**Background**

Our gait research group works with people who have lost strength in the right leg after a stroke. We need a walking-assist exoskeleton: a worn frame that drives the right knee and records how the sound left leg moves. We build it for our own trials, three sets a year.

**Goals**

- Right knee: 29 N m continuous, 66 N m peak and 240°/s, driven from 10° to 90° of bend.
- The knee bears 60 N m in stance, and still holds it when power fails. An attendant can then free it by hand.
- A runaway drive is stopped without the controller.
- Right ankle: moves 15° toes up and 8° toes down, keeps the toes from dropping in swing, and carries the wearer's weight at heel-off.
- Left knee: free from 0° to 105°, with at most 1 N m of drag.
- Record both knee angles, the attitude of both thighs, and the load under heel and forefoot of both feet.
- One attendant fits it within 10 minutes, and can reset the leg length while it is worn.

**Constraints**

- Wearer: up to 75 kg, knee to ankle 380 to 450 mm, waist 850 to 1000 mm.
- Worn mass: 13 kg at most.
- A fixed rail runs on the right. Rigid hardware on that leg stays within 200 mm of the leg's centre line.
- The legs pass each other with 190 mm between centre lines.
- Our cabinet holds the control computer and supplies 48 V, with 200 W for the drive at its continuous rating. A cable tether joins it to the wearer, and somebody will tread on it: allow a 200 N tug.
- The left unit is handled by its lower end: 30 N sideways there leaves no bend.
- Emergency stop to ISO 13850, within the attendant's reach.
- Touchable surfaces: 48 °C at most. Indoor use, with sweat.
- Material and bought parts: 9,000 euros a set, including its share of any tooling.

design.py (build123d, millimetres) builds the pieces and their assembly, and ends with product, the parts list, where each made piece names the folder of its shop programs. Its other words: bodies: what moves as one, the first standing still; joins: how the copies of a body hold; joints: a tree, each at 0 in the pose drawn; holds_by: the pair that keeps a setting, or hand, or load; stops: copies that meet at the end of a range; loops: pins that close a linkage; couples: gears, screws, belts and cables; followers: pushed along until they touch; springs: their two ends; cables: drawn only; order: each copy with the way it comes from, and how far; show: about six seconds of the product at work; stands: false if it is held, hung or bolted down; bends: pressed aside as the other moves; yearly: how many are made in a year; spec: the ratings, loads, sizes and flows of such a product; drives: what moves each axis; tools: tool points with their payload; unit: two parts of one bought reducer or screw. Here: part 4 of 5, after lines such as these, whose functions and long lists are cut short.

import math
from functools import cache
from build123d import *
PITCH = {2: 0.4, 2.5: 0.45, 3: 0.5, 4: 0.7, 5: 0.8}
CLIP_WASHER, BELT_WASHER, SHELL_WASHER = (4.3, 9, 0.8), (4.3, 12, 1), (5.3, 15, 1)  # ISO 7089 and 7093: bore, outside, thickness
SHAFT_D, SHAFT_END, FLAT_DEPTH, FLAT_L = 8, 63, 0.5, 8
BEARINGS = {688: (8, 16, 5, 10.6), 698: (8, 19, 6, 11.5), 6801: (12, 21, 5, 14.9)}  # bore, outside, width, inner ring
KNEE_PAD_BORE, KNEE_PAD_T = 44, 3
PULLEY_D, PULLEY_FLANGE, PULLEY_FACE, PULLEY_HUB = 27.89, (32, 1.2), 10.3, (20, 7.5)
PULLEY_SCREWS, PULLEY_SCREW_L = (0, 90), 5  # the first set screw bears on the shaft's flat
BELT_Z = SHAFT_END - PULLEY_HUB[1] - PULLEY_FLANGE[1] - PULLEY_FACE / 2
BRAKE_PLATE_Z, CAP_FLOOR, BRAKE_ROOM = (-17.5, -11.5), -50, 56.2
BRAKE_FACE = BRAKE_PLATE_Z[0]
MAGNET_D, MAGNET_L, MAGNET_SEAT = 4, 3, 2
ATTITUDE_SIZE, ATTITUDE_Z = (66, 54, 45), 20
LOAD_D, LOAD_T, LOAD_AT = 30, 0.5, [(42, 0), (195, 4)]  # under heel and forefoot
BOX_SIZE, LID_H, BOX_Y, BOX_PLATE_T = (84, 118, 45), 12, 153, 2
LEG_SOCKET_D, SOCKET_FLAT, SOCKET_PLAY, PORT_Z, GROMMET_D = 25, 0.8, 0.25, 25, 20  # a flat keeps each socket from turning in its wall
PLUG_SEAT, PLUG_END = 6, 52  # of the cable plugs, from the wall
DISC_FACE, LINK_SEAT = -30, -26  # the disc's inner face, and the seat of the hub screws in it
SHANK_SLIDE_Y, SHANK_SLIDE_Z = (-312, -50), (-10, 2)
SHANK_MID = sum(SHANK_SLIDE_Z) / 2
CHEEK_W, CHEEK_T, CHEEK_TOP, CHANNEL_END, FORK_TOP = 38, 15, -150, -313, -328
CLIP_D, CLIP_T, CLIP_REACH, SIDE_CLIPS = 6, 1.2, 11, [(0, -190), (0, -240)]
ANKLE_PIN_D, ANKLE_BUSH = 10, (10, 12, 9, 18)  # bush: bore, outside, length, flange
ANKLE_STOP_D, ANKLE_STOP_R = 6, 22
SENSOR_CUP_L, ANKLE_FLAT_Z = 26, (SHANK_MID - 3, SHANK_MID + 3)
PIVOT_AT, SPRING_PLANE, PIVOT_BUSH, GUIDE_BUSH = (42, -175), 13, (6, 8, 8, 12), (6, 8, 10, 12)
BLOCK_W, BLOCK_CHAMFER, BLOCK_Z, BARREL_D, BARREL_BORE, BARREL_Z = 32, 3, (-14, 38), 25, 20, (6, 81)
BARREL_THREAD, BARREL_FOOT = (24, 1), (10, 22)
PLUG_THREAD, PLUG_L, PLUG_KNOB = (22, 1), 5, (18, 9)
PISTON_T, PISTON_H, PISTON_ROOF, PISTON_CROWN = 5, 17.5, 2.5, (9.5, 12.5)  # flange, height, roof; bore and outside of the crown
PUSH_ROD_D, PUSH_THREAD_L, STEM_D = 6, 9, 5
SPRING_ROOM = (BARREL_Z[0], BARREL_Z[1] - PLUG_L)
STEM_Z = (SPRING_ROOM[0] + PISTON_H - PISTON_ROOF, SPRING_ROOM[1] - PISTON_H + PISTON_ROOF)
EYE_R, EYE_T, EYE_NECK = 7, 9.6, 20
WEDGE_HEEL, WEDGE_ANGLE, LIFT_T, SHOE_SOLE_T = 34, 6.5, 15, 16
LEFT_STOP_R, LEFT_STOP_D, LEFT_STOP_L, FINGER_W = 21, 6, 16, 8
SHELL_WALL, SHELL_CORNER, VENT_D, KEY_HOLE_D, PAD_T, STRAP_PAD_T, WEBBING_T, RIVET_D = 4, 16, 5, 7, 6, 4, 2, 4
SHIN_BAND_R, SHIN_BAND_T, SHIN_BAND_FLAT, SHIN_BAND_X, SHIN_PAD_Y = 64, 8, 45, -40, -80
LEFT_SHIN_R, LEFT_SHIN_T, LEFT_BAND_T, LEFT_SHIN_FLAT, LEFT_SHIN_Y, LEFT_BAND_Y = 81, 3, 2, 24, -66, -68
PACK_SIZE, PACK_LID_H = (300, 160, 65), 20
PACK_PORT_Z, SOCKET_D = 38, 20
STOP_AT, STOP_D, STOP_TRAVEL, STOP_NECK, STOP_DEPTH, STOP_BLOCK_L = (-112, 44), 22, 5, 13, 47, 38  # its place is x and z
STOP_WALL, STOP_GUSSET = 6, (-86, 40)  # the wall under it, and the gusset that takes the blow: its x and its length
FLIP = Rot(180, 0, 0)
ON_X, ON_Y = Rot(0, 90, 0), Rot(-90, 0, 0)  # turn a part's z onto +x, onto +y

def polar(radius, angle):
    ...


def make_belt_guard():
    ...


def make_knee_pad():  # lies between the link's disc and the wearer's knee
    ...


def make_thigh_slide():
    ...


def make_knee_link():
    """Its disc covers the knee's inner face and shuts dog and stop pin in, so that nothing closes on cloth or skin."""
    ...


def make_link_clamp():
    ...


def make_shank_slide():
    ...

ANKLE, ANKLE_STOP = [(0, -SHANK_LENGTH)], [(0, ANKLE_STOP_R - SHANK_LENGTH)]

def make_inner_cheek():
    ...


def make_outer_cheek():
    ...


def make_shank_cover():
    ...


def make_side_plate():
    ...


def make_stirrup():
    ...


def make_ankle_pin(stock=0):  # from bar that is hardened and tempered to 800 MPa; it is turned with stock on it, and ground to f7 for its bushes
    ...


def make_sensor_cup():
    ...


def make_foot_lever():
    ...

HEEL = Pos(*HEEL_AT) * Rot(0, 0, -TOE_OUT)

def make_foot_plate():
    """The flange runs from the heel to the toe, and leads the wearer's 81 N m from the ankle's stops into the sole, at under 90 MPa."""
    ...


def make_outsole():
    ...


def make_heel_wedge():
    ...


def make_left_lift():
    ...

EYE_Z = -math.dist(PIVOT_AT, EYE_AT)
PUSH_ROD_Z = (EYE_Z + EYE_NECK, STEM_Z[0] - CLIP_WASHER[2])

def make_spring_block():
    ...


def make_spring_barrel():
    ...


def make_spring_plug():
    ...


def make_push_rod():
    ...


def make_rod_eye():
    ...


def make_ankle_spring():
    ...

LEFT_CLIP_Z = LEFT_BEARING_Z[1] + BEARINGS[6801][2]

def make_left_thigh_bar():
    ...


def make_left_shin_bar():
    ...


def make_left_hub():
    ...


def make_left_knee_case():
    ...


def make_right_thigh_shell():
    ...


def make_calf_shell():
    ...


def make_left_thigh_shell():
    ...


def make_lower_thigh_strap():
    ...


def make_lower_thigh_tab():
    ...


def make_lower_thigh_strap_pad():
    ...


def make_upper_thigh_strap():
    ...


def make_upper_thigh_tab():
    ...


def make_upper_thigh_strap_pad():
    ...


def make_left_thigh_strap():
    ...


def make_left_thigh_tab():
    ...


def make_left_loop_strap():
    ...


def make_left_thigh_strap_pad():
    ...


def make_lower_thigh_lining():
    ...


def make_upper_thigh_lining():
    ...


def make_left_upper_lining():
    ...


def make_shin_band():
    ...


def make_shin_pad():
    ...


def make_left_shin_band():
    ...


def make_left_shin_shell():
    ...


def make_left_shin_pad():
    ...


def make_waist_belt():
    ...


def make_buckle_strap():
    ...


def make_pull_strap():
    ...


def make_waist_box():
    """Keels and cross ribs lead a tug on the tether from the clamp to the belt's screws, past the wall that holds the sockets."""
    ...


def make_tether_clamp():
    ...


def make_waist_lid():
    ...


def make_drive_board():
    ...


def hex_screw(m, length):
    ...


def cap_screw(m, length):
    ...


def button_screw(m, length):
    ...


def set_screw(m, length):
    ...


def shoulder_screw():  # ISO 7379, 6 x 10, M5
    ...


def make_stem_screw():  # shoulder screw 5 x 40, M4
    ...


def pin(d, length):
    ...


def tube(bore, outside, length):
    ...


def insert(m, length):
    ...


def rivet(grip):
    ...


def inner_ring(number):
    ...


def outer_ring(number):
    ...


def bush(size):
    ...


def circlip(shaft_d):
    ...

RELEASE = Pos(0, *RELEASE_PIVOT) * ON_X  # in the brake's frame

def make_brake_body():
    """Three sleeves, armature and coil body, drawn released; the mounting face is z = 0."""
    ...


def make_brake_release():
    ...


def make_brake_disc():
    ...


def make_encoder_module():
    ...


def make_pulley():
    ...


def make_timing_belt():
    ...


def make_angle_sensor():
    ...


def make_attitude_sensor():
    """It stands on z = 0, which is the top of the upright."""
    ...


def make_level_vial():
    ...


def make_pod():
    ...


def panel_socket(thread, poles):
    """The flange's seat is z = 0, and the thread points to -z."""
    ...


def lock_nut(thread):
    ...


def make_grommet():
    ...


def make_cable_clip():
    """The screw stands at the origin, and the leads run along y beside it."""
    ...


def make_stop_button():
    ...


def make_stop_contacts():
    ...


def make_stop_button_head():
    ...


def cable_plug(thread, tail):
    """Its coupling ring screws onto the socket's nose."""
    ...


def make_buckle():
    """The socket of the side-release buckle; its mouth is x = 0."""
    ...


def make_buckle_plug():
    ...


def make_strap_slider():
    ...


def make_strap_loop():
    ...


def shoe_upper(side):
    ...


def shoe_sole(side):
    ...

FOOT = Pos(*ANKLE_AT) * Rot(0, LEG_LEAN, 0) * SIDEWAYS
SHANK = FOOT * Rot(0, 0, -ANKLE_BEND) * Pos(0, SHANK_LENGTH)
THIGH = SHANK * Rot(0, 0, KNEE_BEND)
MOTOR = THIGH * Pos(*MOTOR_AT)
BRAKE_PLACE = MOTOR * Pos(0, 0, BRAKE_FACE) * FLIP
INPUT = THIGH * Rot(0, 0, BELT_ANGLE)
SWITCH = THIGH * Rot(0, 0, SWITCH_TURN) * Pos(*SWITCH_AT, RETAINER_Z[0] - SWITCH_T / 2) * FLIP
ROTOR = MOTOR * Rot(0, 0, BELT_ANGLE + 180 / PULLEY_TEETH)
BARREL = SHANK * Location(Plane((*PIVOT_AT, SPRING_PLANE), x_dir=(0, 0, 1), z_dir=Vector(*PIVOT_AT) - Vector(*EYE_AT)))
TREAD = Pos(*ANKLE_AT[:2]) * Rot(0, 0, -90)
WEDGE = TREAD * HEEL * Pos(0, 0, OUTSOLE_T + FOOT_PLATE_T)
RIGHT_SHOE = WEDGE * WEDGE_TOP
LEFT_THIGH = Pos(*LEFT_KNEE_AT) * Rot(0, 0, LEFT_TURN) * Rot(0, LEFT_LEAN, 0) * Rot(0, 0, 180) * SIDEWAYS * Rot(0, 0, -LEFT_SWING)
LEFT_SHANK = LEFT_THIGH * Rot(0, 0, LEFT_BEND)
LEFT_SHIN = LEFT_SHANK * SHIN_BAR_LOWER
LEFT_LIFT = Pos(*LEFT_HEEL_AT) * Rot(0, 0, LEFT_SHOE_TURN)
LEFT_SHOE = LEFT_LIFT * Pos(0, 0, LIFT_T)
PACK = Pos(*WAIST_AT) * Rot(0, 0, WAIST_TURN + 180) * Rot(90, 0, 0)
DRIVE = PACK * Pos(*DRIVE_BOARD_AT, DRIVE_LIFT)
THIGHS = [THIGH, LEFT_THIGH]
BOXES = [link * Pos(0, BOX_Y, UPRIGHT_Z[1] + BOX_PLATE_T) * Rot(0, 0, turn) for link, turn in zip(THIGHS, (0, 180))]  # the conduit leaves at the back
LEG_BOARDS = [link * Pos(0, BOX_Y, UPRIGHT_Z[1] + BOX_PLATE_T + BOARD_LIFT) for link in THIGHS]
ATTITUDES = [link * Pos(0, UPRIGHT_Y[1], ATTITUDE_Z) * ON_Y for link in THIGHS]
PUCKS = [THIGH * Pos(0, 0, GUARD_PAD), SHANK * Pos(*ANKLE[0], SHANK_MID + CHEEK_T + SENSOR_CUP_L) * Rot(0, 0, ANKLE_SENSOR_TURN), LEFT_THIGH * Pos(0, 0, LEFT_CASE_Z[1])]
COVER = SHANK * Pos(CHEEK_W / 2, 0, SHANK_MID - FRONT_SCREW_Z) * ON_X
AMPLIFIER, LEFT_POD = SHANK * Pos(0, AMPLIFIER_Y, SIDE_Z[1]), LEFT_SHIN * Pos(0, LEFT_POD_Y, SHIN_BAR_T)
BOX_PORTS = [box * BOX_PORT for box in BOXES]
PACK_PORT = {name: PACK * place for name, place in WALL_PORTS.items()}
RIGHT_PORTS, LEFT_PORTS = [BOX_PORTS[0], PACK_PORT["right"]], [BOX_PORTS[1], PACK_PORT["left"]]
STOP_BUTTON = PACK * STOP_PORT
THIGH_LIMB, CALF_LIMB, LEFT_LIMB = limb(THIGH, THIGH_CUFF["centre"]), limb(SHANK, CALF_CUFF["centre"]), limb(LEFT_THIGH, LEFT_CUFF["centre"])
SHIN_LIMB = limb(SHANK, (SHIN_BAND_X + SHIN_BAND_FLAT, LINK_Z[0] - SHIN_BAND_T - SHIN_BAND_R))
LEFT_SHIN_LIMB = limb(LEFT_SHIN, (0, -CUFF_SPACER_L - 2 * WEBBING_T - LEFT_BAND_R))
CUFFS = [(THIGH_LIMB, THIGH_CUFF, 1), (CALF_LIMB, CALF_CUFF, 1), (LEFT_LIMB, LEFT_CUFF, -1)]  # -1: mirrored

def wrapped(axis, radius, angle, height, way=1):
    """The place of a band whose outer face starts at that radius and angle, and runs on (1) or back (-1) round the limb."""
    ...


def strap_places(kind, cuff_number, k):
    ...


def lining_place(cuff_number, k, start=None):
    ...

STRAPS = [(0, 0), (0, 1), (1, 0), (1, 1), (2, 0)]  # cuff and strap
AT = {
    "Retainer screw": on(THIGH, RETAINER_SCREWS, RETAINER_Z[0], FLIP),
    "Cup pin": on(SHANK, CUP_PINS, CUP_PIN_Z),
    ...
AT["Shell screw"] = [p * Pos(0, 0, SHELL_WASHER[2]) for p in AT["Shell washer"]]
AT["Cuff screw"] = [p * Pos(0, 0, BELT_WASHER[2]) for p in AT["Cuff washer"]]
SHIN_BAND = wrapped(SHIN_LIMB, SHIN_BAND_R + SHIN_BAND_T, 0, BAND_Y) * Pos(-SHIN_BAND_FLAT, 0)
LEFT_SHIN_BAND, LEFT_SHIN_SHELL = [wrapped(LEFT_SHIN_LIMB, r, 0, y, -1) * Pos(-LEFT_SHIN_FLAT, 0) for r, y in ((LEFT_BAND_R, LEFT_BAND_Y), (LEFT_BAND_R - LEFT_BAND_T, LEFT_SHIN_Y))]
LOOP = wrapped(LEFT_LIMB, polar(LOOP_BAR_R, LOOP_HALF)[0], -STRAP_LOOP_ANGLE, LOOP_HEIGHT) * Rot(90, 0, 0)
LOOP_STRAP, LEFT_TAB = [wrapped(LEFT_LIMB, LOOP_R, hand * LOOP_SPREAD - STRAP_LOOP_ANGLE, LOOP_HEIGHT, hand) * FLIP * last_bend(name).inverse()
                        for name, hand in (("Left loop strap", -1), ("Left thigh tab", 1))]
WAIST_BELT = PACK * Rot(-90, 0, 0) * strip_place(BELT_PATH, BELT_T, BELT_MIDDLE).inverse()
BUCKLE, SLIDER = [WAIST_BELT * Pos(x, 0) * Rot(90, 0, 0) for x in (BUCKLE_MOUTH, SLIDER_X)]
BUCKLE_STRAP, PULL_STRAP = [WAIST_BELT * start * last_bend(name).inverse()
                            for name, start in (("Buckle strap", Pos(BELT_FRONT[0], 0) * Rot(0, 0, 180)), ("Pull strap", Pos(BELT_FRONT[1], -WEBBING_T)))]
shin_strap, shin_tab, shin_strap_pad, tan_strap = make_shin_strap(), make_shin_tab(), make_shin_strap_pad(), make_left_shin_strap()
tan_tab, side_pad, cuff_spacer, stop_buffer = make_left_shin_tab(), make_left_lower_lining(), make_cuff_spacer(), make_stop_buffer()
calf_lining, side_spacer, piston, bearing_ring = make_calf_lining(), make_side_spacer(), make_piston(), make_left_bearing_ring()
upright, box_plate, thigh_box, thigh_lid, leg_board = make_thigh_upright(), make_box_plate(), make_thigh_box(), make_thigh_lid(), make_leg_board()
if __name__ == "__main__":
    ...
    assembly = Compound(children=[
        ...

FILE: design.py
        BRAKE_PLACE * make_brake_body(),  # Brake body-1
        BRAKE_PLACE * RELEASE * make_brake_release(),  # Brake release-1
        ROTOR * Pos(0, 0, BRAKE_FACE) * FLIP * make_brake_disc(),  # Brake disc-1
        *[p * cap_screw(3, 35) for p in AT["Brake screw"]],  # Brake screw
        MOTOR * Pos(0, 0, CAP_FLOOR) * make_encoder_module(),  # Motor encoder-1
        *[p * cap_screw(2, 5) for p in AT["Module screw"]],  # Module screw
        *[p * cap_screw(3, 16) for p in AT["Cap screw"]],  # Cap screw
        *[p * cap_screw(3, 20) for p in AT["Motor screw"]],  # Motor screw
        *[p * make_pulley() for p in AT["Pulley"]],  # Pulley
        *[p * set_screw(4, PULLEY_SCREW_L) for p in AT["Pulley set screw"]],  # Pulley set screw
        INPUT * Pos(0, 0, BELT_Z) * make_timing_belt(),  # Timing belt-1
        THIGH * make_belt_guard(),  # Belt guard-1
        *[p * cap_screw(3, 35) for p in AT["Guard screw"]],  # Guard screw
        *[p * insert(3, 4) for p in AT["Guard insert"]],  # Guard insert
        *[p * pin(MAGNET_D, MAGNET_L) for p in AT["Sensor magnet"]],  # Sensor magnet
        *[p * make_angle_sensor() for p in AT["Angle sensor"]],  # Angle sensor
        *[p * cap_screw(3, 12) for p in AT["Knee sensor screw"]],  # Knee sensor screw
        THIGH * make_thigh_slide(),  # Thigh slide-1
        *[p * cap_screw(5, 20) for p in AT["Tang screw"]],  # Tang screw
        *[link * upright for link in THIGHS],  # Thigh upright
        *[p * hex_screw(5, 16) for p in AT["Upright screw"]],  # Upright screw
        *[p * make_attitude_sensor() for p in ATTITUDES],  # Attitude sensor
        *[p * cap_screw(4, 60) for p in AT["Attitude screw"]],  # Attitude screw
        *[p * Pos(0, 0, ATTITUDE_SIZE[1]) * make_level_vial() for p in ATTITUDES],  # Level vial
        *[p * Pos(0, 0, -BOX_PLATE_T) * box_plate for p in BOXES],  # Box plate
        *[p * thigh_box for p in BOXES],  # Thigh box
        *[p * button_screw(4, 12) for p in AT["Box screw"]],  # Box screw
        *[p * leg_board for p in LEG_BOARDS],  # Leg board
        *[p * Pos(0, 0, BOX_SIZE[2]) * thigh_lid for p in BOXES],  # Thigh lid
        *[p * insert(3, 4) for p in AT["Board insert"]],  # Board insert
        *[p * button_screw(3, 6) for p in AT["Board screw"]],  # Board screw
        *[p * insert(3, 6) for p in AT["Lid insert"]],  # Lid insert
        *[p * cap_screw(3, 10) for p in AT["Lid screw"]],  # Lid screw
        *[p * make_grommet() for p in AT["Grommet"]],  # Grommet
        *[p * panel_socket(LEG_SOCKET_D, 24) for p in RIGHT_PORTS],  # Leg socket
        *[p * Pos(0, 0, PLUG_SEAT) * cable_plug(LEG_SOCKET_D, 32) for p in RIGHT_PORTS],  # Leg plug
        *[p * panel_socket(LEG_SOCKET_D, 4) for p in LEFT_PORTS],  # Left leg socket
        *[p * Pos(0, 0, PLUG_SEAT) * cable_plug(LEG_SOCKET_D, 18) for p in LEFT_PORTS],  # Left leg plug
        *[p * lock_nut(LEG_SOCKET_D) for p in AT["Leg socket nut"]],  # Leg socket nut
        THIGH_LIMB * make_right_thigh_shell(),  # Right thigh shell-1
        *[p * tube(*SHELL_WASHER) for p in AT["Shell washer"]],  # Shell washer
        *[p * button_screw(5, 16) for p in AT["Shell screw"]],  # Shell screw
        lining_place(0, 0) * make_lower_thigh_lining(),  # Lower thigh lining-1
        lining_place(0, 1) * make_upper_thigh_lining(),  # Upper thigh lining-1
        strap_places("strap", 0, 0) * make_lower_thigh_strap(),  # Lower thigh strap-1
        strap_places("tab", 0, 0) * make_lower_thigh_tab(),  # Lower thigh tab-1
        strap_places("pad", 0, 0) * make_lower_thigh_strap_pad(),  # Lower thigh strap pad-1
        strap_places("strap", 0, 1) * make_upper_thigh_strap(),  # Upper thigh strap-1
        strap_places("tab", 0, 1) * make_upper_thigh_tab(),  # Upper thigh tab-1
        strap_places("pad", 0, 1) * make_upper_thigh_strap_pad(),  # Upper thigh strap pad-1
        *[p * rivet(SHELL_WALL - 1 + WEBBING_T) for p in AT["Strap rivet"]],  # Strap rivet
        *[p * rivet(SHELL_WALL - 1 + 2 * WEBBING_T) for p in AT["Tab rivet"]],  # Tab rivet
        SHANK * make_knee_link(),  # Knee link-1
        *[p * stop_buffer for p in AT["Stop buffer"]],  # Stop buffer
        *[p * cap_screw(4, 20) for p in AT["Hub screw"]],  # Hub screw
        SHANK * Pos(0, 0, DISC_FACE - KNEE_PAD_T) * make_knee_pad(),  # Knee pad-1
        SHANK * make_shank_slide(),  # Shank slide-1
        SHANK * Pos(0, 0, SHANK_SLIDE_Z[1]) * make_link_clamp(),  # Link clamp-1
        *[p * cap_screw(5, 30) for p in AT["Link screw"]],  # Link screw
        SHANK * Pos(0, 0, SHANK_MID) * make_inner_cheek(),  # Inner cheek-1
        SHANK * Pos(0, 0, SHANK_MID) * Rot(0, 180, 0) * make_outer_cheek(),  # Outer cheek-1
        *[p * bush(ANKLE_BUSH) for p in AT["Ankle bush"]],  # Ankle bush
        SHANK * Pos(*ANKLE_STOP[0], SHANK_MID - CHEEK_T) * pin(ANKLE_STOP_D, 2 * CHEEK_T),  # Ankle stop pin-1
        *[p * side_spacer for p in AT["Side spacer"]],  # Side spacer
        SHANK * make_side_plate(),  # Side plate-1
        *[p * cap_screw(5, 55) for p in AT["Cheek screw"]],  # Cheek screw
        *[p * bush(PIVOT_BUSH) for p in AT["Pivot bush"]],  # Pivot bush
        COVER * make_shank_cover(),  # Shank cover-1
        *[p * button_screw(3, 6) for p in AT["Face screw"]],  # Face screw
        AMPLIFIER * make_pod(),  # Sole amplifier-1
        *[p * cap_screw(3, 25) for p in AT["Pod screw"]],  # Pod screw
        *[p * make_cable_clip() for p in AT["Cable clip"]],  # Cable clip
        *[p * Pos(0, 0, 2 * CLIP_T) * tube(*CLIP_WASHER) for p in AT["Cable clip"]],  # Clip washer
        *[p * Pos(0, 0, 2 * CLIP_T + CLIP_WASHER[2]) * button_screw(4, 8) for p in AT["Cable clip"]],  # Clip screw
        PUCKS[1] * Pos(0, 0, -SENSOR_CUP_L) * make_sensor_cup(),  # Sensor cup-1
        *[p * cap_screw(3, 40) for p in AT["Ankle sensor screw"]],  # Ankle sensor screw
        SHIN_BAND * make_shin_band(),  # Shin band-1
        *[p * button_screw(5, 16) for p in AT["Band screw"]],  # Band screw
        wrapped(SHIN_LIMB, SHIN_BAND_R, 2, SHIN_PAD_Y) * make_shin_pad(),  # Shin pad-1
        CALF_LIMB * make_calf_shell(),  # Calf shell-1
        *[lining_place(1, k) * calf_lining for k in (0, 1)],  # Calf lining
        *[strap_places("strap", 1, k) * shin_strap for k in (0, 1)],  # Shin strap
        *[strap_places("tab", 1, k) * shin_tab for k in (0, 1)],  # Shin tab
        *[strap_places("pad", 1, k) * shin_strap_pad for k in (0, 1)],  # Shin strap pad
        BARREL * make_spring_block(),  # Spring block-1
        BARREL * make_spring_barrel(),  # Spring barrel-1
        BARREL * make_spring_plug(),  # Spring plug-1
        BARREL * Pos(0, 0, BLOCK_Z[0]) * FLIP * bush(GUIDE_BUSH),  # Guide bush-1
        BARREL * Pos(0, 0, SPRING_ROOM[0] + PISTON_T) * make_ankle_spring(),  # Ankle spring-1
        *[p * piston for p in AT["Piston"]],  # Piston
        BARREL * Pos(0, 0, PUSH_ROD_Z[1]) * tube(*CLIP_WASHER),  # Stem washer-1
        BARREL * Pos(0, 0, STEM_Z[0]) * make_stem_screw(),  # Stem screw-1
        BARREL * make_push_rod(),  # Push rod-1
        BARREL * Location(Plane((0, 0, EYE_Z), x_dir=(0, 1, 0), z_dir=(1, 0, 0))) * make_rod_eye(),  # Rod eye-1
        *[p * shoulder_screw() for p in AT["Shoulder screw"]],  # Shoulder screw
        FOOT * make_stirrup(),  # Stirrup-1
        FOOT * Rot(0, 0, 180) * make_ankle_pin(),  # Ankle pin-1
        FOOT * Rot(0, 0, 180) * Pos(ANKLE_PIN_D / 2 - FLAT_DEPTH + 10, 0, SHANK_MID) * ON_X * set_screw(4, 10),  # Ankle set screw-1
        FOOT * make_foot_lever(),  # Foot lever-1
        *[p * button_screw(4, 16) for p in AT["Lever screw"]],  # Lever screw
        TREAD * make_foot_plate(),  # Foot plate-1
        *[p * button_screw(5, 14) for p in AT["Stirrup screw"]],  # Stirrup screw
        TREAD * HEEL * make_outsole(),  # Outsole-1
        WEDGE * make_heel_wedge(),  # Heel wedge-1
        *[p * insert(4, 6) for p in AT["Wedge insert"]],  # Wedge insert
        *[p * button_screw(4, 12) for p in AT["Wedge screw"]],  # Wedge screw
        *[p * tube(3, LOAD_D, LOAD_T) for p in AT["Load sensor"]],  # Load sensor
        RIGHT_SHOE * shoe_sole(1),  # Right shoe sole-1
        RIGHT_SHOE * Pos(0, 0, SHOE_SOLE_T) * shoe_upper(1),  # Right shoe upper-1
        LEFT_THIGH * make_left_thigh_bar(),  # Left thigh bar-1
        *[p * pin(LEFT_STOP_D, LEFT_STOP_L) for p in AT["Left stop pin"]],  # Left stop pin
        *[p * inner_ring(6801) for p in AT["Bearing 6801"]],  # Bearing 6801 inner ring
        *[p * outer_ring(6801) for p in AT["Bearing 6801"]],  # Bearing 6801 outer ring
        *[p * bearing_ring for p in AT["Left bearing ring"]],  # Left bearing ring
        LEFT_THIGH * make_left_knee_case(),  # Left knee case-1
        *[p * cap_screw(3, 30) for p in AT["Left case screw"]],  # Left case screw
        *[p * cap_screw(3, 12) for p in AT["Left sensor screw"]],  # Left sensor screw
        LEFT_LIMB * make_left_thigh_shell(),  # Left thigh shell-1
        AT["Anchor rivet"][0] * rivet(SHELL_WALL - 1 + WEBBING_T),  # Anchor rivet-1
        LOOP * make_strap_loop(),  # Strap loop-1
        *[p * side_pad for p in AT["Left lower lining"]],  # Left lower lining
        lining_place(2, 1) * make_left_upper_lining(),  # Left upper lining-1
        strap_places("strap", 2, 0) * make_left_thigh_strap(),  # Left thigh strap-1
        LOOP_STRAP * make_left_loop_strap(),  # Left loop strap-1
        LEFT_TAB * make_left_thigh_tab(),  # Left thigh tab-1
        strap_places("pad", 2, 0) * make_left_thigh_strap_pad(),  # Left thigh strap pad-1
        LEFT_SHANK * make_left_hub(),  # Left hub-1
        LEFT_SHANK * Pos(0, 0, LEFT_CLIP_Z) * circlip(BEARINGS[6801][0]),  # Left circlip-1
        LEFT_SHANK * make_left_shin_bar(),  # Left shin bar-1
        *[p * button_screw(3, 10) for p in AT["Left hub screw"]],  # Left hub screw
        LEFT_POD * make_pod(),  # Shank sensor-1
        LEFT_SHIN_BAND * make_left_shin_band(),  # Left shin band-1
        LEFT_SHIN_SHELL * make_left_shin_shell(),  # Left shin shell-1
        *[p * rivet(LEFT_BAND_T + LEFT_SHIN_T) for p in AT["Cuff rivet"]],  # Cuff rivet
        *[p * cuff_spacer for p in AT["Cuff spacer"]],  # Cuff spacer
        *[p * tube(*BELT_WASHER) for p in AT["Cuff washer"]],  # Cuff washer
        *[p * button_screw(4, 35) for p in AT["Cuff screw"]],  # Cuff screw
        *[p * tan_tab for p in AT["Left shin tab"]],  # Left shin tab
        wrapped(LEFT_SHIN_LIMB, LEFT_SHIN_R, -2, LEFT_SHIN_Y + 10, -1) * make_left_shin_pad(),  # Left shin pad-1
        *[p * tan_strap for p in AT["Left shin strap"]],  # Left shin strap
        LEFT_LIFT * make_left_lift(),  # Left lift-1
        LEFT_SHOE * shoe_sole(-1),  # Left shoe sole-1
        LEFT_SHOE * Pos(0, 0, SHOE_SOLE_T) * shoe_upper(-1),  # Left shoe upper-1
        PACK * make_waist_box(),  # Waist box-1
        PACK * Pos(0, 0, PACK_SIZE[2]) * make_waist_lid(),  # Waist lid-1
        DRIVE * make_drive_board(),  # Drive board-1
        PACK_PORT["power"] * panel_socket(SOCKET_D, 4),  # Power socket-1
        PACK_PORT["power"] * Pos(0, 0, PLUG_SEAT) * cable_plug(SOCKET_D, 19),  # Power plug-1
        PACK_PORT["signal"] * panel_socket(SOCKET_D, 8),  # Signal socket-1
        PACK_PORT["signal"] * Pos(0, 0, PLUG_SEAT) * cable_plug(SOCKET_D, 19),  # Signal plug-1
        PACK_PORT["safety"] * panel_socket(SOCKET_D, 5),  # Safety socket-1
        PACK_PORT["safety"] * Pos(0, 0, PLUG_SEAT) * cable_plug(SOCKET_D, 19),  # Safety plug-1
        PACK * Pos(0, 0, PACK_PORT_Z) * make_tether_clamp(),  # Tether clamp-1
        *[p * insert(4, 6) for p in AT["Tether insert"]],  # Tether insert
        *[p * cap_screw(4, 16) for p in AT["Tether screw"]],  # Tether screw
        *[p * lock_nut(SOCKET_D) for p in AT["Socket nut"]],  # Socket nut
        STOP_BUTTON * make_stop_button(),  # Stop button-1
        STOP_BUTTON * make_stop_button_head(),  # Stop button head-1
        STOP_BUTTON * Pos(0, 0, -STOP_WALL) * FLIP * tube(STOP_D, 29, 6),  # Stop button nut-1
        STOP_BUTTON * make_stop_contacts(),  # Stop contacts-1
        WAIST_BELT * make_waist_belt(),  # Waist belt-1
        *[p * insert(4, 6) for p in AT["Belt insert"]],  # Belt insert
        *[p * tube(*BELT_WASHER) for p in AT["Belt washer"]],  # Belt washer
        *[p * button_screw(4, 10) for p in AT["Belt screw"]],  # Belt screw
        BUCKLE * make_buckle(),  # Buckle-1
        BUCKLE * make_buckle_plug(),  # Buckle plug-1
        SLIDER * make_strap_slider(),  # Strap slider-1
        BUCKLE_STRAP * make_buckle_strap(),  # Buckle strap-1
        PULL_STRAP * make_pull_strap(),  # Pull strap-1
    ])


# ======== The product
AL, HARD_AL, SHEET_AL, STAINLESS = "aluminium 6061-T6", "aluminium 7075-T6", "aluminium 5052-H32", "stainless steel 303"
OFF_WHITE, YELLOW, GREY, BLACK, WHITE, RED = "#e6e1da plastic", "#d9ae2e plastic", "#595a61 plastic", "black plastic", "white plastic", "#c4302b paint"
REDUCER, ROLLER_BEARING = "strain wave reducer, cup component set 20, 100 to 1, 40 N m, with dowel holes", "crossed roller bearing 40 x 65 x 10, split outer ring, 10.6 kN, sealed"
TORQUE_MOTOR = "frameless brushless motor kit, stator 50 x 25, 0.7 N m, 48 V, 6.7 A, 4000 rpm, 0.63 ohm, Hall sensors, thermistor in the winding"
BRAKE = "spring-applied brake 1 N m, 24 V, bore 8, 56 x 29, with hand release"
HARD_PIN, DRY_BUSH = ("hardened steel, 60 HRC", "ground steel"), ("filled pa6 with solid lubricant", "dark grey plastic")
STOP_SWITCH = "mushroom emergency stop switch, 22 mm hole, 40 mm head, latching, 2 NC"
LIMIT_SWITCH = "microswitch DIN 41635 B with roller lever, changeover, 5 A, solder tags"
SIDE_RELEASE = "side-release buckle 50 mm, acetal, black"


def made(material, finish, *names, **more):
    return {name: {"folder": name.lower().replace(" ", "_"), "material": material, "finish": finish, **more} for name in names}


def bought(what, *names):
    return {name: {"bought": what} for name in names}


def unit(name, what, material, finish, grams, *threads, **more):
    return {name: {"bought": what, "material": material, "finish": finish, "grams": grams, **({"threads": list(threads)} if threads else {}), **more}}


def thread(male, d, pitch, z):
    return {"male": male, "d": d, "pitch": pitch, "from": [0, 0, z[0]], "to": [0, 0, z[1]]}


def all_of(name):
    return some(name, *range(1, len(AT[name]) + 1))


def some(name, *numbers):
    return [f"{name}-{n}" for n in numbers]


def one(*names):
    return [f"{name}-1" for name in names]


def point(frame, x=0, y=0, z=0):
    return [round(v, 3) for v in (frame * Pos(x, y, z)).position]


def way(frame, x=0, y=0, z=0):
    return [round(v, 6) for v in (frame * Pos(x, y, z)).position - frame.position]


def connector(name, d, pitch, rating, material, finish, grams):
    """A panel socket and its plug; sockets with different jobs differ in shell or poles, so that no plug fits the wrong one."""
    return {**unit(f"{name} socket", f"keyed circular panel socket M{d} with flat, {rating}", material, finish, grams[0], thread(True, d, pitch, (0, -9)), thread(True, d + 2, 1, (4, 14.5))),
            **unit(f"{name} plug", f"keyed circular cable plug for shell M{d}, {rating}", material, finish, grams[1], thread(False, d + 2, 1, (0, 10)))}


# Ball bearings are sealed on both sides and have C3 clearance, and the sensor magnets are magnetised across. Leads are potted where they enter the motor.
# Screws in metal are 12.9; they get thread locker, but for those that set the leg's length. Straps close by hook and loop, which is drawn as plain webbing
PIECES = {
    **made(AL, "aluminium", "Knee housing", "Motor housing", "Motor flange", "Thigh upright", "Link clamp", "Inner cheek",
           "Outer cheek", "Side plate", "Side spacer", "Sensor cup", "Shin band", "Left shin bar", "Left knee case", "Left bearing ring", "Cuff spacer"),
    **made(HARD_AL, "aluminium", "Motor plate", "Bearing retainer", "Thigh slide", "Knee link", "Shank slide", "Stirrup", "Left thigh bar"),
    **made("acetal (POM)", "#1f5fc8 plastic", "Motor cap"), **made(AL, RED, "Foot lever"),
    **made(AL, "black paint", "Spring barrel", threads=[thread(False, *PLUG_THREAD, (BARREL_Z[1], BARREL_Z[1] - PLUG_L - 1)), thread(True, *BARREL_THREAD, (BARREL_FOOT[0], BARREL_FOOT[1] - 2))]),
    **made(AL, "aluminium", "Spring block", threads=[thread(False, *BARREL_THREAD, (BARREL_FOOT[1], BARREL_FOOT[0] - 2))]),
    **made(AL, RED, "Spring plug", threads=[thread(True, *PLUG_THREAD, (BARREL_Z[1] - PLUG_L, BARREL_Z[1] - 1.5))]),
    **made("alloy steel 42CrMo4", "blackened steel", "Output hub"), **made("TPU", "#c8873a rubber", "Stop buffer"),
    **made(STAINLESS, "stainless steel", "Cup clamp", "Input shaft", "Sensor rod", "Motor shaft", "Left hub"),
    **made("stainless steel 420", "stainless steel", "Ankle pin", "Brake plate"),
    **made(STAINLESS, "stainless steel", "Push rod", threads=[thread(True, 5, PITCH[5], (PUSH_ROD_Z[0] - 1.5, PUSH_ROD_Z[0] - PUSH_THREAD_L))]),
    **made("brass C360", "brass", "Piston"),
    **made("brass C360", "nickel", "Rod eye", threads=[{**thread(False, 5, PITCH[5], (0, 0)), "from": [0, EYE_NECK, 0], "to": [0, EYE_NECK - PUSH_THREAD_L - 1, 0]}]),
    **made("spring steel", "blackened steel", "Ankle spring"),
    **made(SHEET_AL, "aluminium", "Box plate", "Foot plate", "Shank cover"), **made(SHEET_AL, "#45484f paint", "Left shin band"),
    **made("PA12", OFF_WHITE, "Thigh box", "Thigh lid", "Waist box", "Waist lid", "Tether clamp"), **made("PA12", "#e8dccb plastic", "Heel wedge"),
    **made("PA12", BLACK, "Right thigh shell", "Calf shell", "Left thigh shell"), **made("resin", "clear", "Belt guard"),
    **made("PET", "#9aa5bb plastic", "Left shin shell"), **made("rubber", "#e4d6cc rubber", "Outsole"),
    **made("fabric", YELLOW, "Lower thigh strap", "Upper thigh strap", "Shin strap", "Left thigh strap"),
    **made("fabric", "#706f56 plastic", "Lower thigh tab", "Upper thigh tab", "Shin tab", "Left thigh tab"), **made("fabric", "#6d6c78 plastic", "Left loop strap"),
    **made("fabric", "#cda566 plastic", "Left shin strap", "Left shin tab"), **made("fabric", BLACK, "Waist belt", "Buckle strap", "Pull strap"),
    **made("foam", "#6a6a70 plastic", "Lower thigh strap pad", "Upper thigh strap pad", "Shin strap pad", "Left thigh strap pad"),
    **made("foam", "#33353c plastic", "Lower thigh lining", "Upper thigh lining", "Calf lining", "Left lower lining", "Left upper lining", "Knee pad"),
    **made("foam", WHITE, "Shin pad", "Left shin pad", "Left lift"),
    **made("FR4", "green", "Leg board", "Drive board"),

    **unit("Circular spline", REDUCER, "cast iron", "grey steel", 130), **unit("Flexspline", REDUCER, "alloy steel", "bright steel", 56),
    **unit("Wave generator", REDUCER, "bearing steel", "bright steel", 84),
    **unit("Roller bearing outer ring", ROLLER_BEARING, "bearing steel", "bright steel", 92.7), **unit("Roller bearing inner ring", ROLLER_BEARING, "bearing steel", "bright steel", 67.3),

    **unit("Stator", TORQUE_MOTOR, "laminated silicon steel", "steel", 143), **unit("End winding", TORQUE_MOTOR, "copper, potted", "copper", 21.5),
    **unit("Rotor", TORQUE_MOTOR, "steel ring with neodymium magnets", "nickel", 73), **unit("Hall board", TORQUE_MOTOR, "glass-epoxy board", "green", 1.9),
    **unit("Brake body", BRAKE, "steel", "zinc steel", 305), **unit("Brake disc", BRAKE, "friction lining on steel", "dark grey plastic", 25),
    **unit("Brake release", BRAKE, "steel", "zinc steel", 5),
    **unit("Wave washer", "wave spring washer for a 19 mm bearing, 18.6 x 15.3 x 0.25, 25 N", "spring steel", "blackened steel", 0.17, flexible=True),
    **unit("Motor encoder", "magnetic encoder module, 22 mm, 4096 counts, 5 V", "glass-epoxy board", "green", 2),
    **unit("Pulley", "timing pulley HTD 3M, 30 teeth, 9 mm belt, bore 8", "aluminium", "aluminium", 24.3,
           *[{**thread(False, 4, PITCH[4], (0, 0)), **{end: point(Rot(0, 0, turn), d / 2, 0, PULLEY_HUB[1] / 2) for end, d in (("from", SHAFT_D), ("to", PULLEY_HUB[0]))}}
             for turn in PULLEY_SCREWS]),
    **unit("Timing belt", "timing belt round-tooth 3 mm, 9 wide, endless, 285 long, 95 teeth", "rubber", "black rubber", 5.6, flexible=True),
    **unit("Input key", "parallel key DIN 6885 A 3 x 3 x 10", "steel", "steel", 0.7), **unit("Brake key", "parallel key DIN 6885 A 2 x 2 x 8", "steel", "steel", 0.25),
    **unit("Input circlip", "shaft circlip DIN 471 9 x 1, groove 8.6 x 1.1", "spring steel", "blackened steel", 0.3, flexible=True),
    **unit("Left circlip", "shaft circlip DIN 471 12 x 1, groove 11.5 x 1.1", "spring steel", "blackened steel", 0.5, flexible=True),
    **unit("Stop pin", "hardened dowel pin 8 m6 x 20, steel, ISO 8734", *HARD_PIN, 7.89), **unit("Ankle stop pin", "hardened dowel pin 6 m6 x 30, steel, ISO 8734", *HARD_PIN, 6.66),
    **unit("Left stop pin", "hardened dowel pin 6 m6 x 16, steel, ISO 8734", *HARD_PIN, 3.55), **unit("Cup pin", "hardened dowel pin 3 m6 x 8, steel, ISO 8734", *HARD_PIN, 0.44),
    **unit("Hub pin", "hardened dowel pin 4 m6 x 10, steel, ISO 8734", *HARD_PIN, 0.99), **unit("Retainer pin", "hardened dowel pin 6 m6 x 14, steel, ISO 8734", *HARD_PIN, 3.11),
    **unit("Limit switch", LIMIT_SWITCH, "pbt", BLACK, 1.6), **unit("Limit switch lever", LIMIT_SWITCH, "stainless steel 301", "stainless steel", 0.25),
    **unit("Belt washer", "large or penny washer ISO7093 M4, 12 x 1, zinc steel", "steel", "zinc steel", 0.77),
    **unit("Cuff washer", "large or penny washer ISO7093 M4, 12 x 1, zinc steel", "steel", "zinc steel", 0.77),
    **unit("Strap loop", "webbing loop 40 x 8, wire 3, nickel steel", "steel", "nickel", 5.7),
    **unit("Shell washer", "large or penny washer ISO7093 M5, 15 x 1, zinc steel", "steel", "zinc steel", 1.21),
    **unit("Angle sensor", "absolute magnetic angle sensor, 24 mm, 12 bit, 5 V", "aluminium", "aluminium", 10),
    **unit("Attitude sensor", "attitude sensor, three gyros and accelerometers, 5 V, serial", "aluminium", "#dcdee0 paint", 210),
    **unit("Level vial", "round spirit level 24 x 7", "acrylic", "#b5cc55 plastic", 4),
    **unit("Sole amplifier", "two-channel load sensor amplifier, 5 V", "ABS", WHITE, 24), **unit("Shank sensor", "inclination sensor with two load inputs, 5 V", "ABS", WHITE, 26),
    **unit("Load sensor", "thin-film load sensor, 30 mm, 1 kN", "polyester", "grey plastic", 0.6),
    **unit("Ankle bush", "flanged composite bush 10 x 12 x 9, flange 18", "mild steel strip with sintered bronze and PTFE lining", "tin-plated steel", 3.4),
    **unit("Pivot bush", "flanged plain bush 6 x 8 x 8, flange 12, plastic", *DRY_BUSH, 0.35),
    **unit("Guide bush", "flanged plain bush 6 x 8 x 10, flange 12, plastic", *DRY_BUSH, 0.4),
    **unit("Shoulder screw", "shoulder screw 6 x 10, M5, ISO 7379, 12.9", "alloy steel", "blackened steel", 5.9, thread(True, 5, PITCH[5], (-2.4, -9.5))),
    **unit("Stem screw", "shoulder screw 5 x 40, M4, 12.9", "alloy steel", "blackened steel", 8.6, thread(True, 4, PITCH[4], (-1.5, -8))),
    **unit("Face screw", "button head screw ISO 7380 M3 x 6, 10.9, black", "alloy steel", "blackened steel", 0.5, thread(True, 3, PITCH[3], (0, -6))),
    **unit("Grommet", "nylon snap bushing for a 20 mm hole, bore 17, 3 mm panel", "pa6", BLACK, 1, flexible=True),
    **unit("Cable clip", "nylon P-clip 6 mm, 10 wide, M4, black", "pa6", BLACK, 0.65, flexible=True),
    **connector("Leg", LEG_SOCKET_D, 1.5, "24 crimped poles, 13 A", "pa6", BLACK, (24, 36)), **connector("Left leg", LEG_SOCKET_D, 1.5, "4 poles, 13 A", "pa6", BLACK, (18, 28)),
    **unit("Leg socket nut", "lock nut M25 x 1.5", "pa6", BLACK, 2, thread(False, LEG_SOCKET_D, 1.5, (0, 4))),
    **connector("Power", SOCKET_D, 1, "4 poles, 20 A", "brass", "nickel", (32, 45)), **connector("Signal", SOCKET_D, 1, "8 poles, 2 A", "brass", "nickel", (30, 42)),
    **connector("Safety", SOCKET_D, 1, "5 poles, 2 A", "brass", "nickel", (30, 42)),
    **unit("Socket nut", "panel nut M20 x 1", "brass", "nickel", 7, thread(False, SOCKET_D, 1, (0, 4))),
    **unit("Stop button", STOP_SWITCH, "pa6", YELLOW, 14, thread(True, STOP_D, 1.5, (0, -STOP_NECK))), **unit("Stop button head", STOP_SWITCH, "pa6", "red plastic", 14),
    **unit("Stop button nut", STOP_SWITCH, "pa6", GREY, 4, thread(False, STOP_D, 1.5, (0, 6))), **unit("Stop contacts", STOP_SWITCH, "pa6", GREY, 28),
    **unit("Buckle", SIDE_RELEASE, "acetal", BLACK, 12.2), **unit("Buckle plug", SIDE_RELEASE, "acetal", BLACK, 10.8),
    **unit("Strap slider", "three-bar slider for 50 mm webbing, acetal, black", "acetal", BLACK, 5),
    **unit("Right shoe sole", "right walking shoe with two straps, 26.5 cm", "rubber", "#f1e9df rubber", 190),
    **unit("Right shoe upper", "right walking shoe with two straps, 26.5 cm", "leather", WHITE, 150),
    **unit("Left shoe sole", "left walking shoe with two straps, 26.5 cm", "rubber", "#f1e9df rubber", 190),
    **unit("Left shoe upper", "left walking shoe with two straps, 26.5 cm", "leather", WHITE, 150),
    **{f"Bearing {n} {ring} ring": {"bought": f"BEARING {n}"} for n in BEARINGS for ring in ("inner", "outer")},
    **bought("ORING 70x1.5", "O-ring"), **bought("MAGNET 4x3", "Sensor magnet"), **bought("MAGNET 3x2", "Rod magnet"),
    **bought("ISO2338 4x16", "Dowel"), **bought("ISO7089 M4", "Clip washer", "Stem washer"),
    **bought("RIVET 4x5", "Strap rivet", "Anchor rivet", "Cuff rivet"), **bought("RIVET 4x7", "Tab rivet"),
    **bought("INSERT M3x4", "Guard insert", "Board insert"), **bought("INSERT M3x6", "Lid insert"), **bought("INSERT M4x6", "Wedge insert", "Belt insert", "Tether insert"),
    **bought("ISO10642 M3x10", "Retainer screw"), **bought("ISO4026 M4x5", "Pulley set screw"), **bought("ISO4026 M4x10", "Ankle set screw"),
    **bought("ISO4762 M2x5", "Module screw"), **bought("ISO4762 M2x10", "Switch screw"), **bought("ISO4762 M3x10", "Lid screw"),
    **bought("ISO4762 M3x12", "Knee sensor screw", "Left sensor screw", "Brake plate screw"),
    **bought("ISO4762 M3x16", "Spline screw", "Plate screw", "Cap screw"), **bought("ISO4762 M3x20", "Cup screw", "Motor screw"), **bought("ISO4762 M3x25", "Pod screw"),
    **bought("ISO4762 M3x30", "Left case screw"), **bought("ISO4762 M3x35", "Brake screw", "Guard screw"), **bought("ISO4762 M3x40", "Ankle sensor screw"),
    **bought("ISO4762 M4x20", "Hub screw"), **bought("ISO4762 M4x16", "Tether screw"), **bought("ISO4762 M4x60", "Attitude screw"), **bought("ISO4017 M5x16", "Upright screw"),
    **bought("ISO4762 M5x20", "Tang screw"), **bought("ISO4762 M5x30", "Link screw"), **bought("ISO4762 M5x55", "Cheek screw"), **bought("ISO7380 M3x6", "Board screw"),
    **bought("ISO7380 M3x10", "Left hub screw"), **bought("ISO7380 M4x8", "Clip screw"), **bought("ISO7380 M4x10", "Belt screw"),
    **bought("ISO7380 M4x12", "Box screw", "Wedge screw"), **bought("ISO7380 M4x16", "Lever screw"), **bought("ISO7380 M4x35", "Cuff screw"),
    **bought("ISO7380 M5x14", "Stirrup screw"), **bought("ISO7380 M5x16", "Shell screw", "Band screw"),
}

BODIES = {
    "thighs": [],  # both thigh units and the waist box; only the wearer and the conduits join them
    "shank": one("Roller bearing inner ring", "Output hub", "Sensor rod", "Rod magnet", "Flexspline", "Cup clamp", "Bearing 688 outer ring", "Knee link", "Shank slide", "Link clamp",
                 "Inner cheek", "Outer cheek", "Side plate", "Shank cover", "Sole amplifier", "Sensor cup", "Shin band", "Shin pad", "Calf shell", "Ankle stop pin", "Knee pad")
    + [copy for name in ("Cup screw", "Cup pin", "Hub screw", "Hub pin", "Stop buffer", "Link screw", "Ankle bush", "Side spacer", "Cheek screw", "Ankle sensor screw", "Band screw",
                         "Pivot bush", "Face screw") for copy in all_of(name)]
    + [copy for name in ("Pod screw", "Shin strap", "Shin tab", "Shin strap pad", "Calf lining", "Cable clip", "Clip washer", "Clip screw") for copy in some(name, 1, 2)]
    + some("Shell washer", 3, 4) + some("Shell screw", 3, 4) + some("Strap rivet", 5, 6, 7, 8) + some("Tab rivet", 5, 6, 7, 8) + ["Angle sensor-2"],
    "input": one("Wave generator", "Input shaft", "Input key", "Input circlip", "Bearing 688 inner ring", "Bearing 698 inner ring", "Pulley") + some("Pulley set screw", 1, 2),
    "rotor": one("Rotor", "Motor shaft", "Brake key", "Brake disc", "Sensor magnet") + some("Pulley set screw", 3, 4)
    + ["Bearing 688 inner ring-2", "Bearing 698 inner ring-2", "Pulley-2"],
    "release": ["Brake release-1"],
    "switch lever": ["Limit switch lever-1"],
    "foot": one("Stirrup", "Ankle pin", "Ankle set screw", "Foot lever", "Foot plate", "Outsole", "Heel wedge", "Right shoe sole", "Right shoe upper")
    + [copy for name in ("Lever screw", "Stirrup screw", "Wedge insert", "Wedge screw") for copy in all_of(name)] + some("Load sensor", 1, 2) + ["Sensor magnet-2", "Shoulder screw-3"],
    "barrel": one("Spring block", "Spring barrel", "Spring plug", "Guide bush", "Ankle spring") + some("Shoulder screw", 1, 2),
    "lower piston": ["Piston-1"],
    "upper piston": ["Piston-2"],
    "stop head": ["Stop button head-1"],
    "rod": one("Push rod", "Rod eye", "Stem washer", "Stem screw"),
    # The left shoe sits on the wearer's foot, and only its leads reach the linkage
    "left shank": one("Left hub", "Left circlip", "Left shin bar", "Shank sensor", "Left shin band", "Left shin shell", "Left shin pad", "Left lift", "Left shoe sole", "Left shoe upper")
    + [copy for name in ("Left hub screw", "Cuff rivet", "Cuff spacer", "Cuff washer", "Cuff screw", "Left shin strap", "Left shin tab") for copy in all_of(name)]
    + some("Bearing 6801 inner ring", 1, 2) + some("Pod screw", 3, 4)
    + some("Load sensor", 3, 4) + ["Sensor magnet-3", "Cable clip-3", "Clip washer-3", "Clip screw-3"],
}


def joins(how, base, *others):
    return [[other, base, how] for other in others]


STRAP_COPIES = [("Lower thigh", 1), ("Upper thigh", 1), ("Shin", 1), ("Shin", 2), ("Left thigh", 1)]  # in the order of STRAPS
JOINS = [
    *joins("press", "Knee housing-1", "Dowel-1", "Stop pin-1", "Retainer pin-1"), *joins("press", "Output hub-1", *all_of("Cup pin"), *all_of("Hub pin")),
    *joins("press", "Inner cheek-1", "Ankle stop pin-1", "Ankle bush-1", "Pivot bush-2"),
    *joins("press", "Outer cheek-1", "Ankle bush-2"), *joins("press", "Side plate-1", "Pivot bush-1"), *joins("press", "Spring block-1", "Guide bush-1"),
    *[[f"Bearing {number} inner ring-{n}", shaft, "press"] for n, shaft in enumerate(("Input shaft-1", "Motor shaft-1"), 1) for number in (688, 698)],
    *joins("press", "Left thigh bar-1", *all_of("Left stop pin")), *joins("press", "Left hub-1", *some("Bearing 6801 inner ring", 1, 2)),
    *joins("glue", "Belt guard-1", *all_of("Guard insert")),  # cured resin doesn't melt; epoxy keys into the knurl
    # The knurled inserts in nylon are melted in
    *joins("press", "Heel wedge-1", *all_of("Wedge insert")),
    *[join for k in (0, 1) for name in ("Lid insert", "Board insert") for join in joins("press", f"Thigh box-{k + 1}", *all_of(name)[4 * k:4 * k + 4])],
    *joins("press", "Waist box-1", *all_of("Lid insert")[8:], *all_of("Board insert")[8:], *all_of("Belt insert"), *all_of("Tether insert")),
    *joins("snap", "Thigh box-1", *some("Grommet", 1, 2)), *joins("snap", "Thigh box-2", *some("Grommet", 3, 4)),
    *joins("glue", "Motor housing-1", "Stator-1"), *joins("glue", "Motor shaft-1", "Rotor-1", "Sensor magnet-1"), *joins("glue", "Sensor rod-1", "Output hub-1", "Rod magnet-1"),
    *joins("glue", "Ankle pin-1", "Sensor magnet-2"), *joins("glue", "Left hub-1", "Sensor magnet-3"),
    *[[f"Level vial-{n}", f"Attitude sensor-{n}", "glue"] for n in (1, 2)], *joins("glue", "Knee link-1", "Knee pad-1", *all_of("Stop buffer")),
    *joins("glue", "Right thigh shell-1", *one("Lower thigh lining", "Upper thigh lining")), *joins("glue", "Calf shell-1", *some("Calf lining", 1, 2)),
    *joins("glue", "Left thigh shell-1", *all_of("Left lower lining"), "Left upper lining-1"),
    *joins("glue", "Shin band-1", "Shin pad-1"),
    *joins("glue", "Left shin shell-1", "Left shin pad-1"),
    *joins("glue", "Foot plate-1", "Outsole-1"), *joins("glue", "Heel wedge-1", "Right shoe sole-1", *some("Load sensor", 1, 2)),
    *joins("glue", "Left shoe sole-1", "Left lift-1", *some("Load sensor", 3, 4)),
    *[[f"{name} strap pad-{n}", f"{name} strap-{n}", "sew"] for name, n in STRAP_COPIES], *joins("sew", "Waist belt-1", "Buckle strap-1", "Pull strap-1"),
    *joins("linked", "Strap loop-1", "Left loop strap-1", "Left thigh tab-1"),
]


def put(copies, frame=None, x=0, y=0, z=0):
    """One step: the copies come from that offset, given in the frame."""
    step = {"put": [copies] if isinstance(copies, str) else copies}
    travel = math.hypot(x, y, z)
    return step if frame is None else {**step, "from": way(frame, x / travel, y / travel, z / travel), "travel": travel}


def led(copies, frame, *moves):
    """One step with a way round a corner, from the place outward."""
    return {"put": copies, "path": [way(frame, *move) for move in moves]}


def laid(copies, how="wound"):
    """Webbing is laid round or threaded where it belongs."""
    return {**put(copies), "in_place": how}


def each(name, travel, *numbers):
    """Screws, rivets and inserts go in along their own axes; those that are parallel go in one step."""
    steps = {}
    for n in numbers or range(1, len(AT[name]) + 1):
        step = put(f"{name}-{n}", AT[name][n - 1], z=travel)
        steps.setdefault(tuple(round(v, 3) for v in step["from"]), {**step, "put": []})["put"].append(f"{name}-{n}")
    return list(steps.values())


def group(name, steps, *come):
    return [{"group": name, "steps": steps}, put("@" + name, *come)]


def rings(number, n):
    return [f"Bearing {number} {ring} ring-{n}" for ring in ("inner", "outer")]


def strap_steps(k, loop=False):
    (name, n), (axis, _, hand) = STRAP_COPIES[k], CUFFS[STRAPS[k][0]]
    strap, pad, tab = f"{name} strap-{n}", f"{name} strap pad-{n}", f"{name} tab-{n}"
    closing = group("loop", [put("Strap loop-1"), laid(["Left loop strap-1", tab], "threaded")], LOOP, 0, 0, 40) if loop else [laid(tab)]
    return [*group(f"strap {k + 1}", [put(strap), put(pad, axis, 0, 0, 60)], axis, 0, hand * 80, 0), *each("Strap rivet", 20, 2 * k + 1, 2 * k + 2),
            *closing, *each("Tab rivet", 20, 2 * k + 1, 2 * k + 2)]


def thigh_steps(k):
    """Upright, attitude sensor and box, alike on both legs."""
    link, n, four = THIGHS[k], k + 1, range(4 * k + 1, 4 * k + 5)
    return [put(f"Thigh upright-{n}", link, 0, 0, -30), *each("Upright screw", 30, 2 * k + 1, 2 * k + 2),
            put(f"Attitude sensor-{n}", link, 0, 30, 0), *each("Attitude screw", 70, 2 * k + 1, 2 * k + 2), put(f"Level vial-{n}", link, 0, 20, 0), put(f"Box plate-{n}", link, 0, 0, 20),
            *group(f"box {n}", [put(f"Thigh box-{n}"), *each("Lid insert", 10, *four), *each("Board insert", 50, *four), *each("Grommet", 15, 2 * k + 1, 2 * k + 2),
                                put(("Leg socket-1", "Left leg socket-1")[k], BOX_PORTS[k], 0, 0, 20), *each("Leg socket nut", 15, n)], link, 0, 0, 30),
            *each("Box screw", 60, *four),
            put(f"Leg board-{n}", link, 0, 0, 60), *each("Board screw", 50, *four), put(f"Thigh lid-{n}", link, 0, 0, 20), *each("Lid screw", 25, *four)]


CLIP_STACK = ("Cable clip", "Clip washer", "Clip screw")
MOTOR_STEPS = [
    put("Motor housing-1"), put("Brake plate-1", MOTOR, 0, 0, -40), *each("Brake plate screw", 45), put(one("Stator", "Hall board") + all_of("End winding"), MOTOR, 0, 0, 40),
    *group("rotor", [put("Motor shaft-1"), put("Rotor-1", MOTOR, 0, 0, -70), put("Sensor magnet-1", MOTOR, 0, 0, -10),
                     put(rings(688, 2), MOTOR, 0, 0, -45), put(rings(698, 2), MOTOR, 0, 0, 35)], MOTOR, 0, 0, 80),
    put("Wave washer-1", MOTOR, 0, 0, 30), put("Motor flange-1", MOTOR, 0, 0, 50), led(["Brake key-1"], ROTOR, (4, 0, 0), (0, 0, -40)),
    put(one("Brake body", "Brake disc", "Brake release"), MOTOR, 0, 0, -40), *each("Brake screw", 45),
    *group("cap", [put("Motor cap-1"), put("Motor encoder-1", MOTOR, 0, 0, 20), *each("Module screw", 20)], MOTOR, 0, 0, -20), *each("Cap screw", 25)]
KNEE_STEPS = [
    put("Knee housing-1"), *group("output", [put("Output hub-1"), put(one("Roller bearing inner ring", "Roller bearing outer ring"), THIGH, 0, 0, -20),
                                             put(all_of("Cup pin"), THIGH, 0, 0, 12), put(all_of("Hub pin"), THIGH, 0, 0, -12), put("Sensor rod-1", THIGH, 0, 0, 20),
                                             put("Rod magnet-1", THIGH, 0, 0, 10)], THIGH, 0, 0, -85),
    put(one("Stop pin", "Retainer pin"), THIGH, 0, 0, -25), put("Bearing retainer-1", THIGH, 0, 0, -20), *each("Retainer screw", 15),
    put("Flexspline-1", THIGH, 0, 0, 70), put("Cup clamp-1", THIGH, 0, 0, 70), *each("Cup screw", 45),
    put("Circular spline-1", THIGH, 0, 0, 50), *each("Spline screw", 25),
    *group("input", [put("Input shaft-1"), put("Input key-1", INPUT, 8, 0, 0), put("Wave generator-1", INPUT, 0, 0, -35), put("Input circlip-1", INPUT, 0, 0, -20),
                     put(rings(688, 1), INPUT, 0, 0, -12), put(rings(698, 1), INPUT, 0, 0, 35)], THIGH, 0, 0, 65),
    put("O-ring-1", THIGH, 0, 0, 45), put("Dowel-1", THIGH, 0, 0, 20), put("Motor plate-1", THIGH, 0, 0, 45), *each("Plate screw", 30),
    *group("motor", MOTOR_STEPS, THIGH, 0, 0, -50), *each("Motor screw", 30),
    # The belt is laid round both pulleys, the three slide on together, and the motor is then pushed outward to tighten it
    *group("belt drive", [put(all_of("Pulley")), {"put": ["Timing belt-1"], "in_place": "wound"}], THIGH, 0, 0, 30), *each("Pulley set screw", 15),
    *group("guard", [put("Belt guard-1"), *each("Guard insert", 10)], THIGH, 0, 0, 35), *each("Guard screw", 35), put("Angle sensor-1", THIGH, 0, 0, 15), *each("Knee sensor screw", 15),
    *group("link", [put("Knee link-1"), *each("Stop buffer", 15)], SHANK, 0, 0, -25), *each("Hub screw", 25), put("Knee pad-1", SHANK, 0, 0, -10),
    put("Thigh slide-1", THIGH, 0, 0, -20), *each("Tang screw", 25), put(one("Limit switch", "Limit switch lever"), SWITCH, 0, 0, 20), *each("Switch screw", 15)]
FOOT_STEPS = [
    put("Foot plate-1", FOOT, 0, 0, -20), *each("Stirrup screw", 15),
    *group("wedge", [put("Heel wedge-1"), *each("Wedge insert", 10), put(some("Load sensor", 1, 2), RIGHT_SHOE, 0, 0, 10)], TREAD, 0, 120, 0),
    *each("Wedge screw", 15), put("Outsole-1", TREAD, 0, 0, -15), put(one("Right shoe sole", "Right shoe upper"), RIGHT_SHOE, 0, 0, 40)]
SPRING_STEPS = [
    put("Spring block-1"), put("Guide bush-1", BARREL, 0, 0, -15), put("Spring barrel-1", BARREL, 0, 0, 40),
    *group("plunger", [put("Push rod-1"), put("Stem washer-1", BARREL, 0, 0, 10), put("Piston-1", BARREL, 0, 0, 25), put("Ankle spring-1", BARREL, 0, 0, 25),
                       put("Piston-2", BARREL, 0, 0, 25), put("Stem screw-1", BARREL, 0, 0, 70)], BARREL, 0, 0, 280),
    put("Spring plug-1", BARREL, 0, 0, 15), put("Rod eye-1", BARREL, 0, 0, -15)]
LEFT_STEPS = [
    put("Left thigh bar-1"), put(all_of("Left stop pin"), LEFT_THIGH, 0, 0, -20), put("Left hub-1", LEFT_THIGH, 0, 0, -40), put(rings(6801, 1), LEFT_THIGH, 0, 0, 30),
    put("Left bearing ring-1", LEFT_THIGH, 0, 0, 25), put(rings(6801, 2), LEFT_THIGH, 0, 0, 25), put("Left circlip-1", LEFT_THIGH, 0, 0, 20),
    put("Left bearing ring-2", LEFT_THIGH, 0, 0, 15), put("Sensor magnet-3", LEFT_THIGH, 0, 0, 10), put("Left knee case-1", LEFT_THIGH, 0, 0, 30),
    *each("Left case screw", 35), put("Angle sensor-3", LEFT_THIGH, 0, 0, 15), *each("Left sensor screw", 20),
    *group("left shank", [put("Left shin bar-1"), put(all_of("Cuff spacer"), LEFT_SHIN, 0, 0, -20),
                          *group("left shin cuff", [put("Left shin band-1"), put("Left shin shell-1", LEFT_SHIN, 0, -160, 0), *each("Cuff rivet", 20),
                                                    laid(all_of("Left shin strap")), laid(all_of("Left shin tab"))], LEFT_SHIN, 0, 0, -20),
                          *each("Cuff washer", 10), *each("Cuff screw", 40), put("Left shin pad-1", LEFT_SHIN, 0, -180, 0), put("Shank sensor-1", LEFT_SHIN, 0, 0, 15),
                          *each("Pod screw", 30, 3, 4), *[put(f"{name}-3", LEFT_SHIN, 0, 0, 15) for name in CLIP_STACK]], LEFT_THIGH, 0, 0, -20),
    *each("Left hub screw", 15), *thigh_steps(1),
    *group("left cuff", [put("Left thigh shell-1"), *each("Anchor rivet", 20), *strap_steps(4, loop=True)], LEFT_THIGH, 0, 0, -20),
    *[led(some(name, 5, 6), LEFT_THIGH, (0, 0, -90), (0, 170, 0)) for name in ("Shell washer", "Shell screw")],
    put(all_of("Left lower lining"), LEFT_LIMB, 0, 0, -60), put("Left upper lining-1", LEFT_LIMB, 0, 0, 80)]
WAIST_STEPS = [
    put("Waist box-1"), *each("Lid insert", 10, *range(9, 13)), *each("Board insert", 70, *range(9, 15)), *each("Belt insert", 10), *each("Tether insert", 10),
    put(["Leg socket-2", "Left leg socket-2", *one("Power socket", "Signal socket", "Safety socket")], PACK, 0, -20, 0),
    led(some("Leg socket nut", 3, 4) + all_of("Socket nut"), PACK, (0, 10, 0), (0, 0, 60)), put("Drive board-1", PACK, 0, 0, 70), *each("Board screw", 70, *range(9, 15)),
    put(one("Stop button", "Stop button head"), PACK, 0, 20, 0), *[led(one(name), PACK, (0, -12, 0), (0, 0, 50)) for name in ("Stop button nut", "Stop contacts")],
    put("Waist lid-1", PACK, 0, 0, 20), *each("Lid screw", 30, *range(9, 13)),
    *group("belt", [put("Waist belt-1"), put(one("Buckle", "Buckle plug", "Strap slider"), PACK, 0, 0, -20), laid(one("Buckle strap", "Pull strap"), "threaded")], PACK, 0, 0, -20),
    *each("Belt washer", 10), *each("Belt screw", 15),
    led(one("Power plug", "Signal plug", "Safety plug"), PACK, (0, -15, 0), (0, 0, 40)), put("Tether clamp-1", PACK, 0, 0, 20), *each("Tether screw", 20)]
ORDER = [
    *KNEE_STEPS, *thigh_steps(0), put("Shank slide-1", SHANK, 0, -70, 0), put("Link clamp-1", SHANK, 0, 0, 12), *each("Link screw", 35),
    *group("inner cheek", [put("Inner cheek-1"), put(["Ankle bush-1", "Pivot bush-2"], SHANK, 0, 0, 15), put("Ankle stop pin-1", SHANK, 0, 0, 35)], SHANK, 0, 0, -20),
    *group("stirrup", [put("Stirrup-1"), put("Foot lever-1", FOOT, 0, 0, 25), *each("Lever screw", 20)], SHANK, 0, 0, 30),
    *group("outer cheek", [put("Outer cheek-1"), put("Ankle bush-2", SHANK, 0, 0, -15)], SHANK, 0, 0, 25),
    *group("ankle pin", [put("Ankle pin-1"), put("Sensor magnet-2", FOOT, 0, 0, 10)], SHANK, 0, 0, 60), put("Ankle set screw-1", FOOT, -25, 0, 0),
    put("Sensor cup-1", SHANK, 0, 0, 30), put("Angle sensor-2", SHANK, 0, 0, 15), *each("Ankle sensor screw", 45), put(all_of("Side spacer"), SHANK, 0, 0, 25),
    *group("side plate", [put("Side plate-1"), put("Pivot bush-1", SHANK, 0, 0, -15)], SHANK, 0, 0, 20), *each("Cheek screw", 60),
    put("Shank cover-1", COVER, 0, 0, 10), *each("Face screw", 10), *group("spring unit", SPRING_STEPS, SHANK, 50, 0, 0), *each("Shoulder screw", 25),
    put("Sole amplifier-1", SHANK, 0, 0, 15), *each("Pod screw", 30, 1, 2),
    *[put(some(name, 1, 2), SHANK, 0, 0, 15) for name in CLIP_STACK], *FOOT_STEPS,
    put("Shin band-1", SHANK, 0, 0, -20), *each("Band screw", 20), put("Shin pad-1", SHANK, -70, 0, 0),
    *group("calf cuff", [put("Calf shell-1"), *strap_steps(2), *strap_steps(3)], SHANK, 0, 0, -20), *each("Shell washer", 25, 3, 4), *each("Shell screw", 25, 3, 4),
    put("Calf lining-2", CALF_LIMB, 0, 0, -105), put("Calf lining-1", CALF_LIMB, 0, 0, -60),
    *group("thigh cuff", [put("Right thigh shell-1"), *strap_steps(0), *strap_steps(1)], THIGH, 0, 0, -20),
    *[led(some(name, 1, 2), THIGH, (0, 0, -55), (0, 160, 0)) for name in ("Shell washer", "Shell screw")],
    put("Lower thigh lining-1", THIGH_LIMB, 0, 0, 150), put("Upper thigh lining-1", THIGH_LIMB, 0, 0, 60),
    *group("left leg", LEFT_STEPS, LEFT_THIGH, 0, 0, 100),
    *group("left shoe", [put(one("Left shoe sole", "Left shoe upper")), put(some("Load sensor", 3, 4), LEFT_SHOE, 0, 0, -10), put("Left lift-1", LEFT_SHOE, 0, 0, -15)], LEFT_SHOE, 100, 0, 0),
    *group("waist", WAIST_STEPS, PACK, 0, 100, 0),
    *[put(f"{name}-{n}", p, 0, 0, 20) for name, ports in (("Leg plug", RIGHT_PORTS), ("Left leg plug", LEFT_PORTS)) for n, p in enumerate(ports, 1)]]


def via(body, frame, *stops):
    """Points of a lead, each (x, y, z) or (x, y, z, and its direction), in a frame that moves with the body."""
    return [[body, point(frame, *stop[:3]), *([way(frame, *stop[3:])] if stop[3:] else [])] for stop in stops]


def beside(route, radius, angle):
    """The same route off to one side, as one lead of a bundle."""
    (u, v), side, shifted = polar(radius, angle), Vector(*way(PACK, 1, 0, 0)), []
    for k, (body, spot, *heading) in enumerate(route):
        ahead = (Vector(*heading[0]) if heading else Vector(*route[min(k + 1, len(route) - 1)][1]) - Vector(*route[max(k - 1, 0)][1])).normalized()
        side = (side - ahead * side.dot(ahead)).normalized()
        shifted.append([body, [round(c, 2) for c in Vector(*spot) + side * u + ahead.cross(side) * v], *heading])
    return shifted
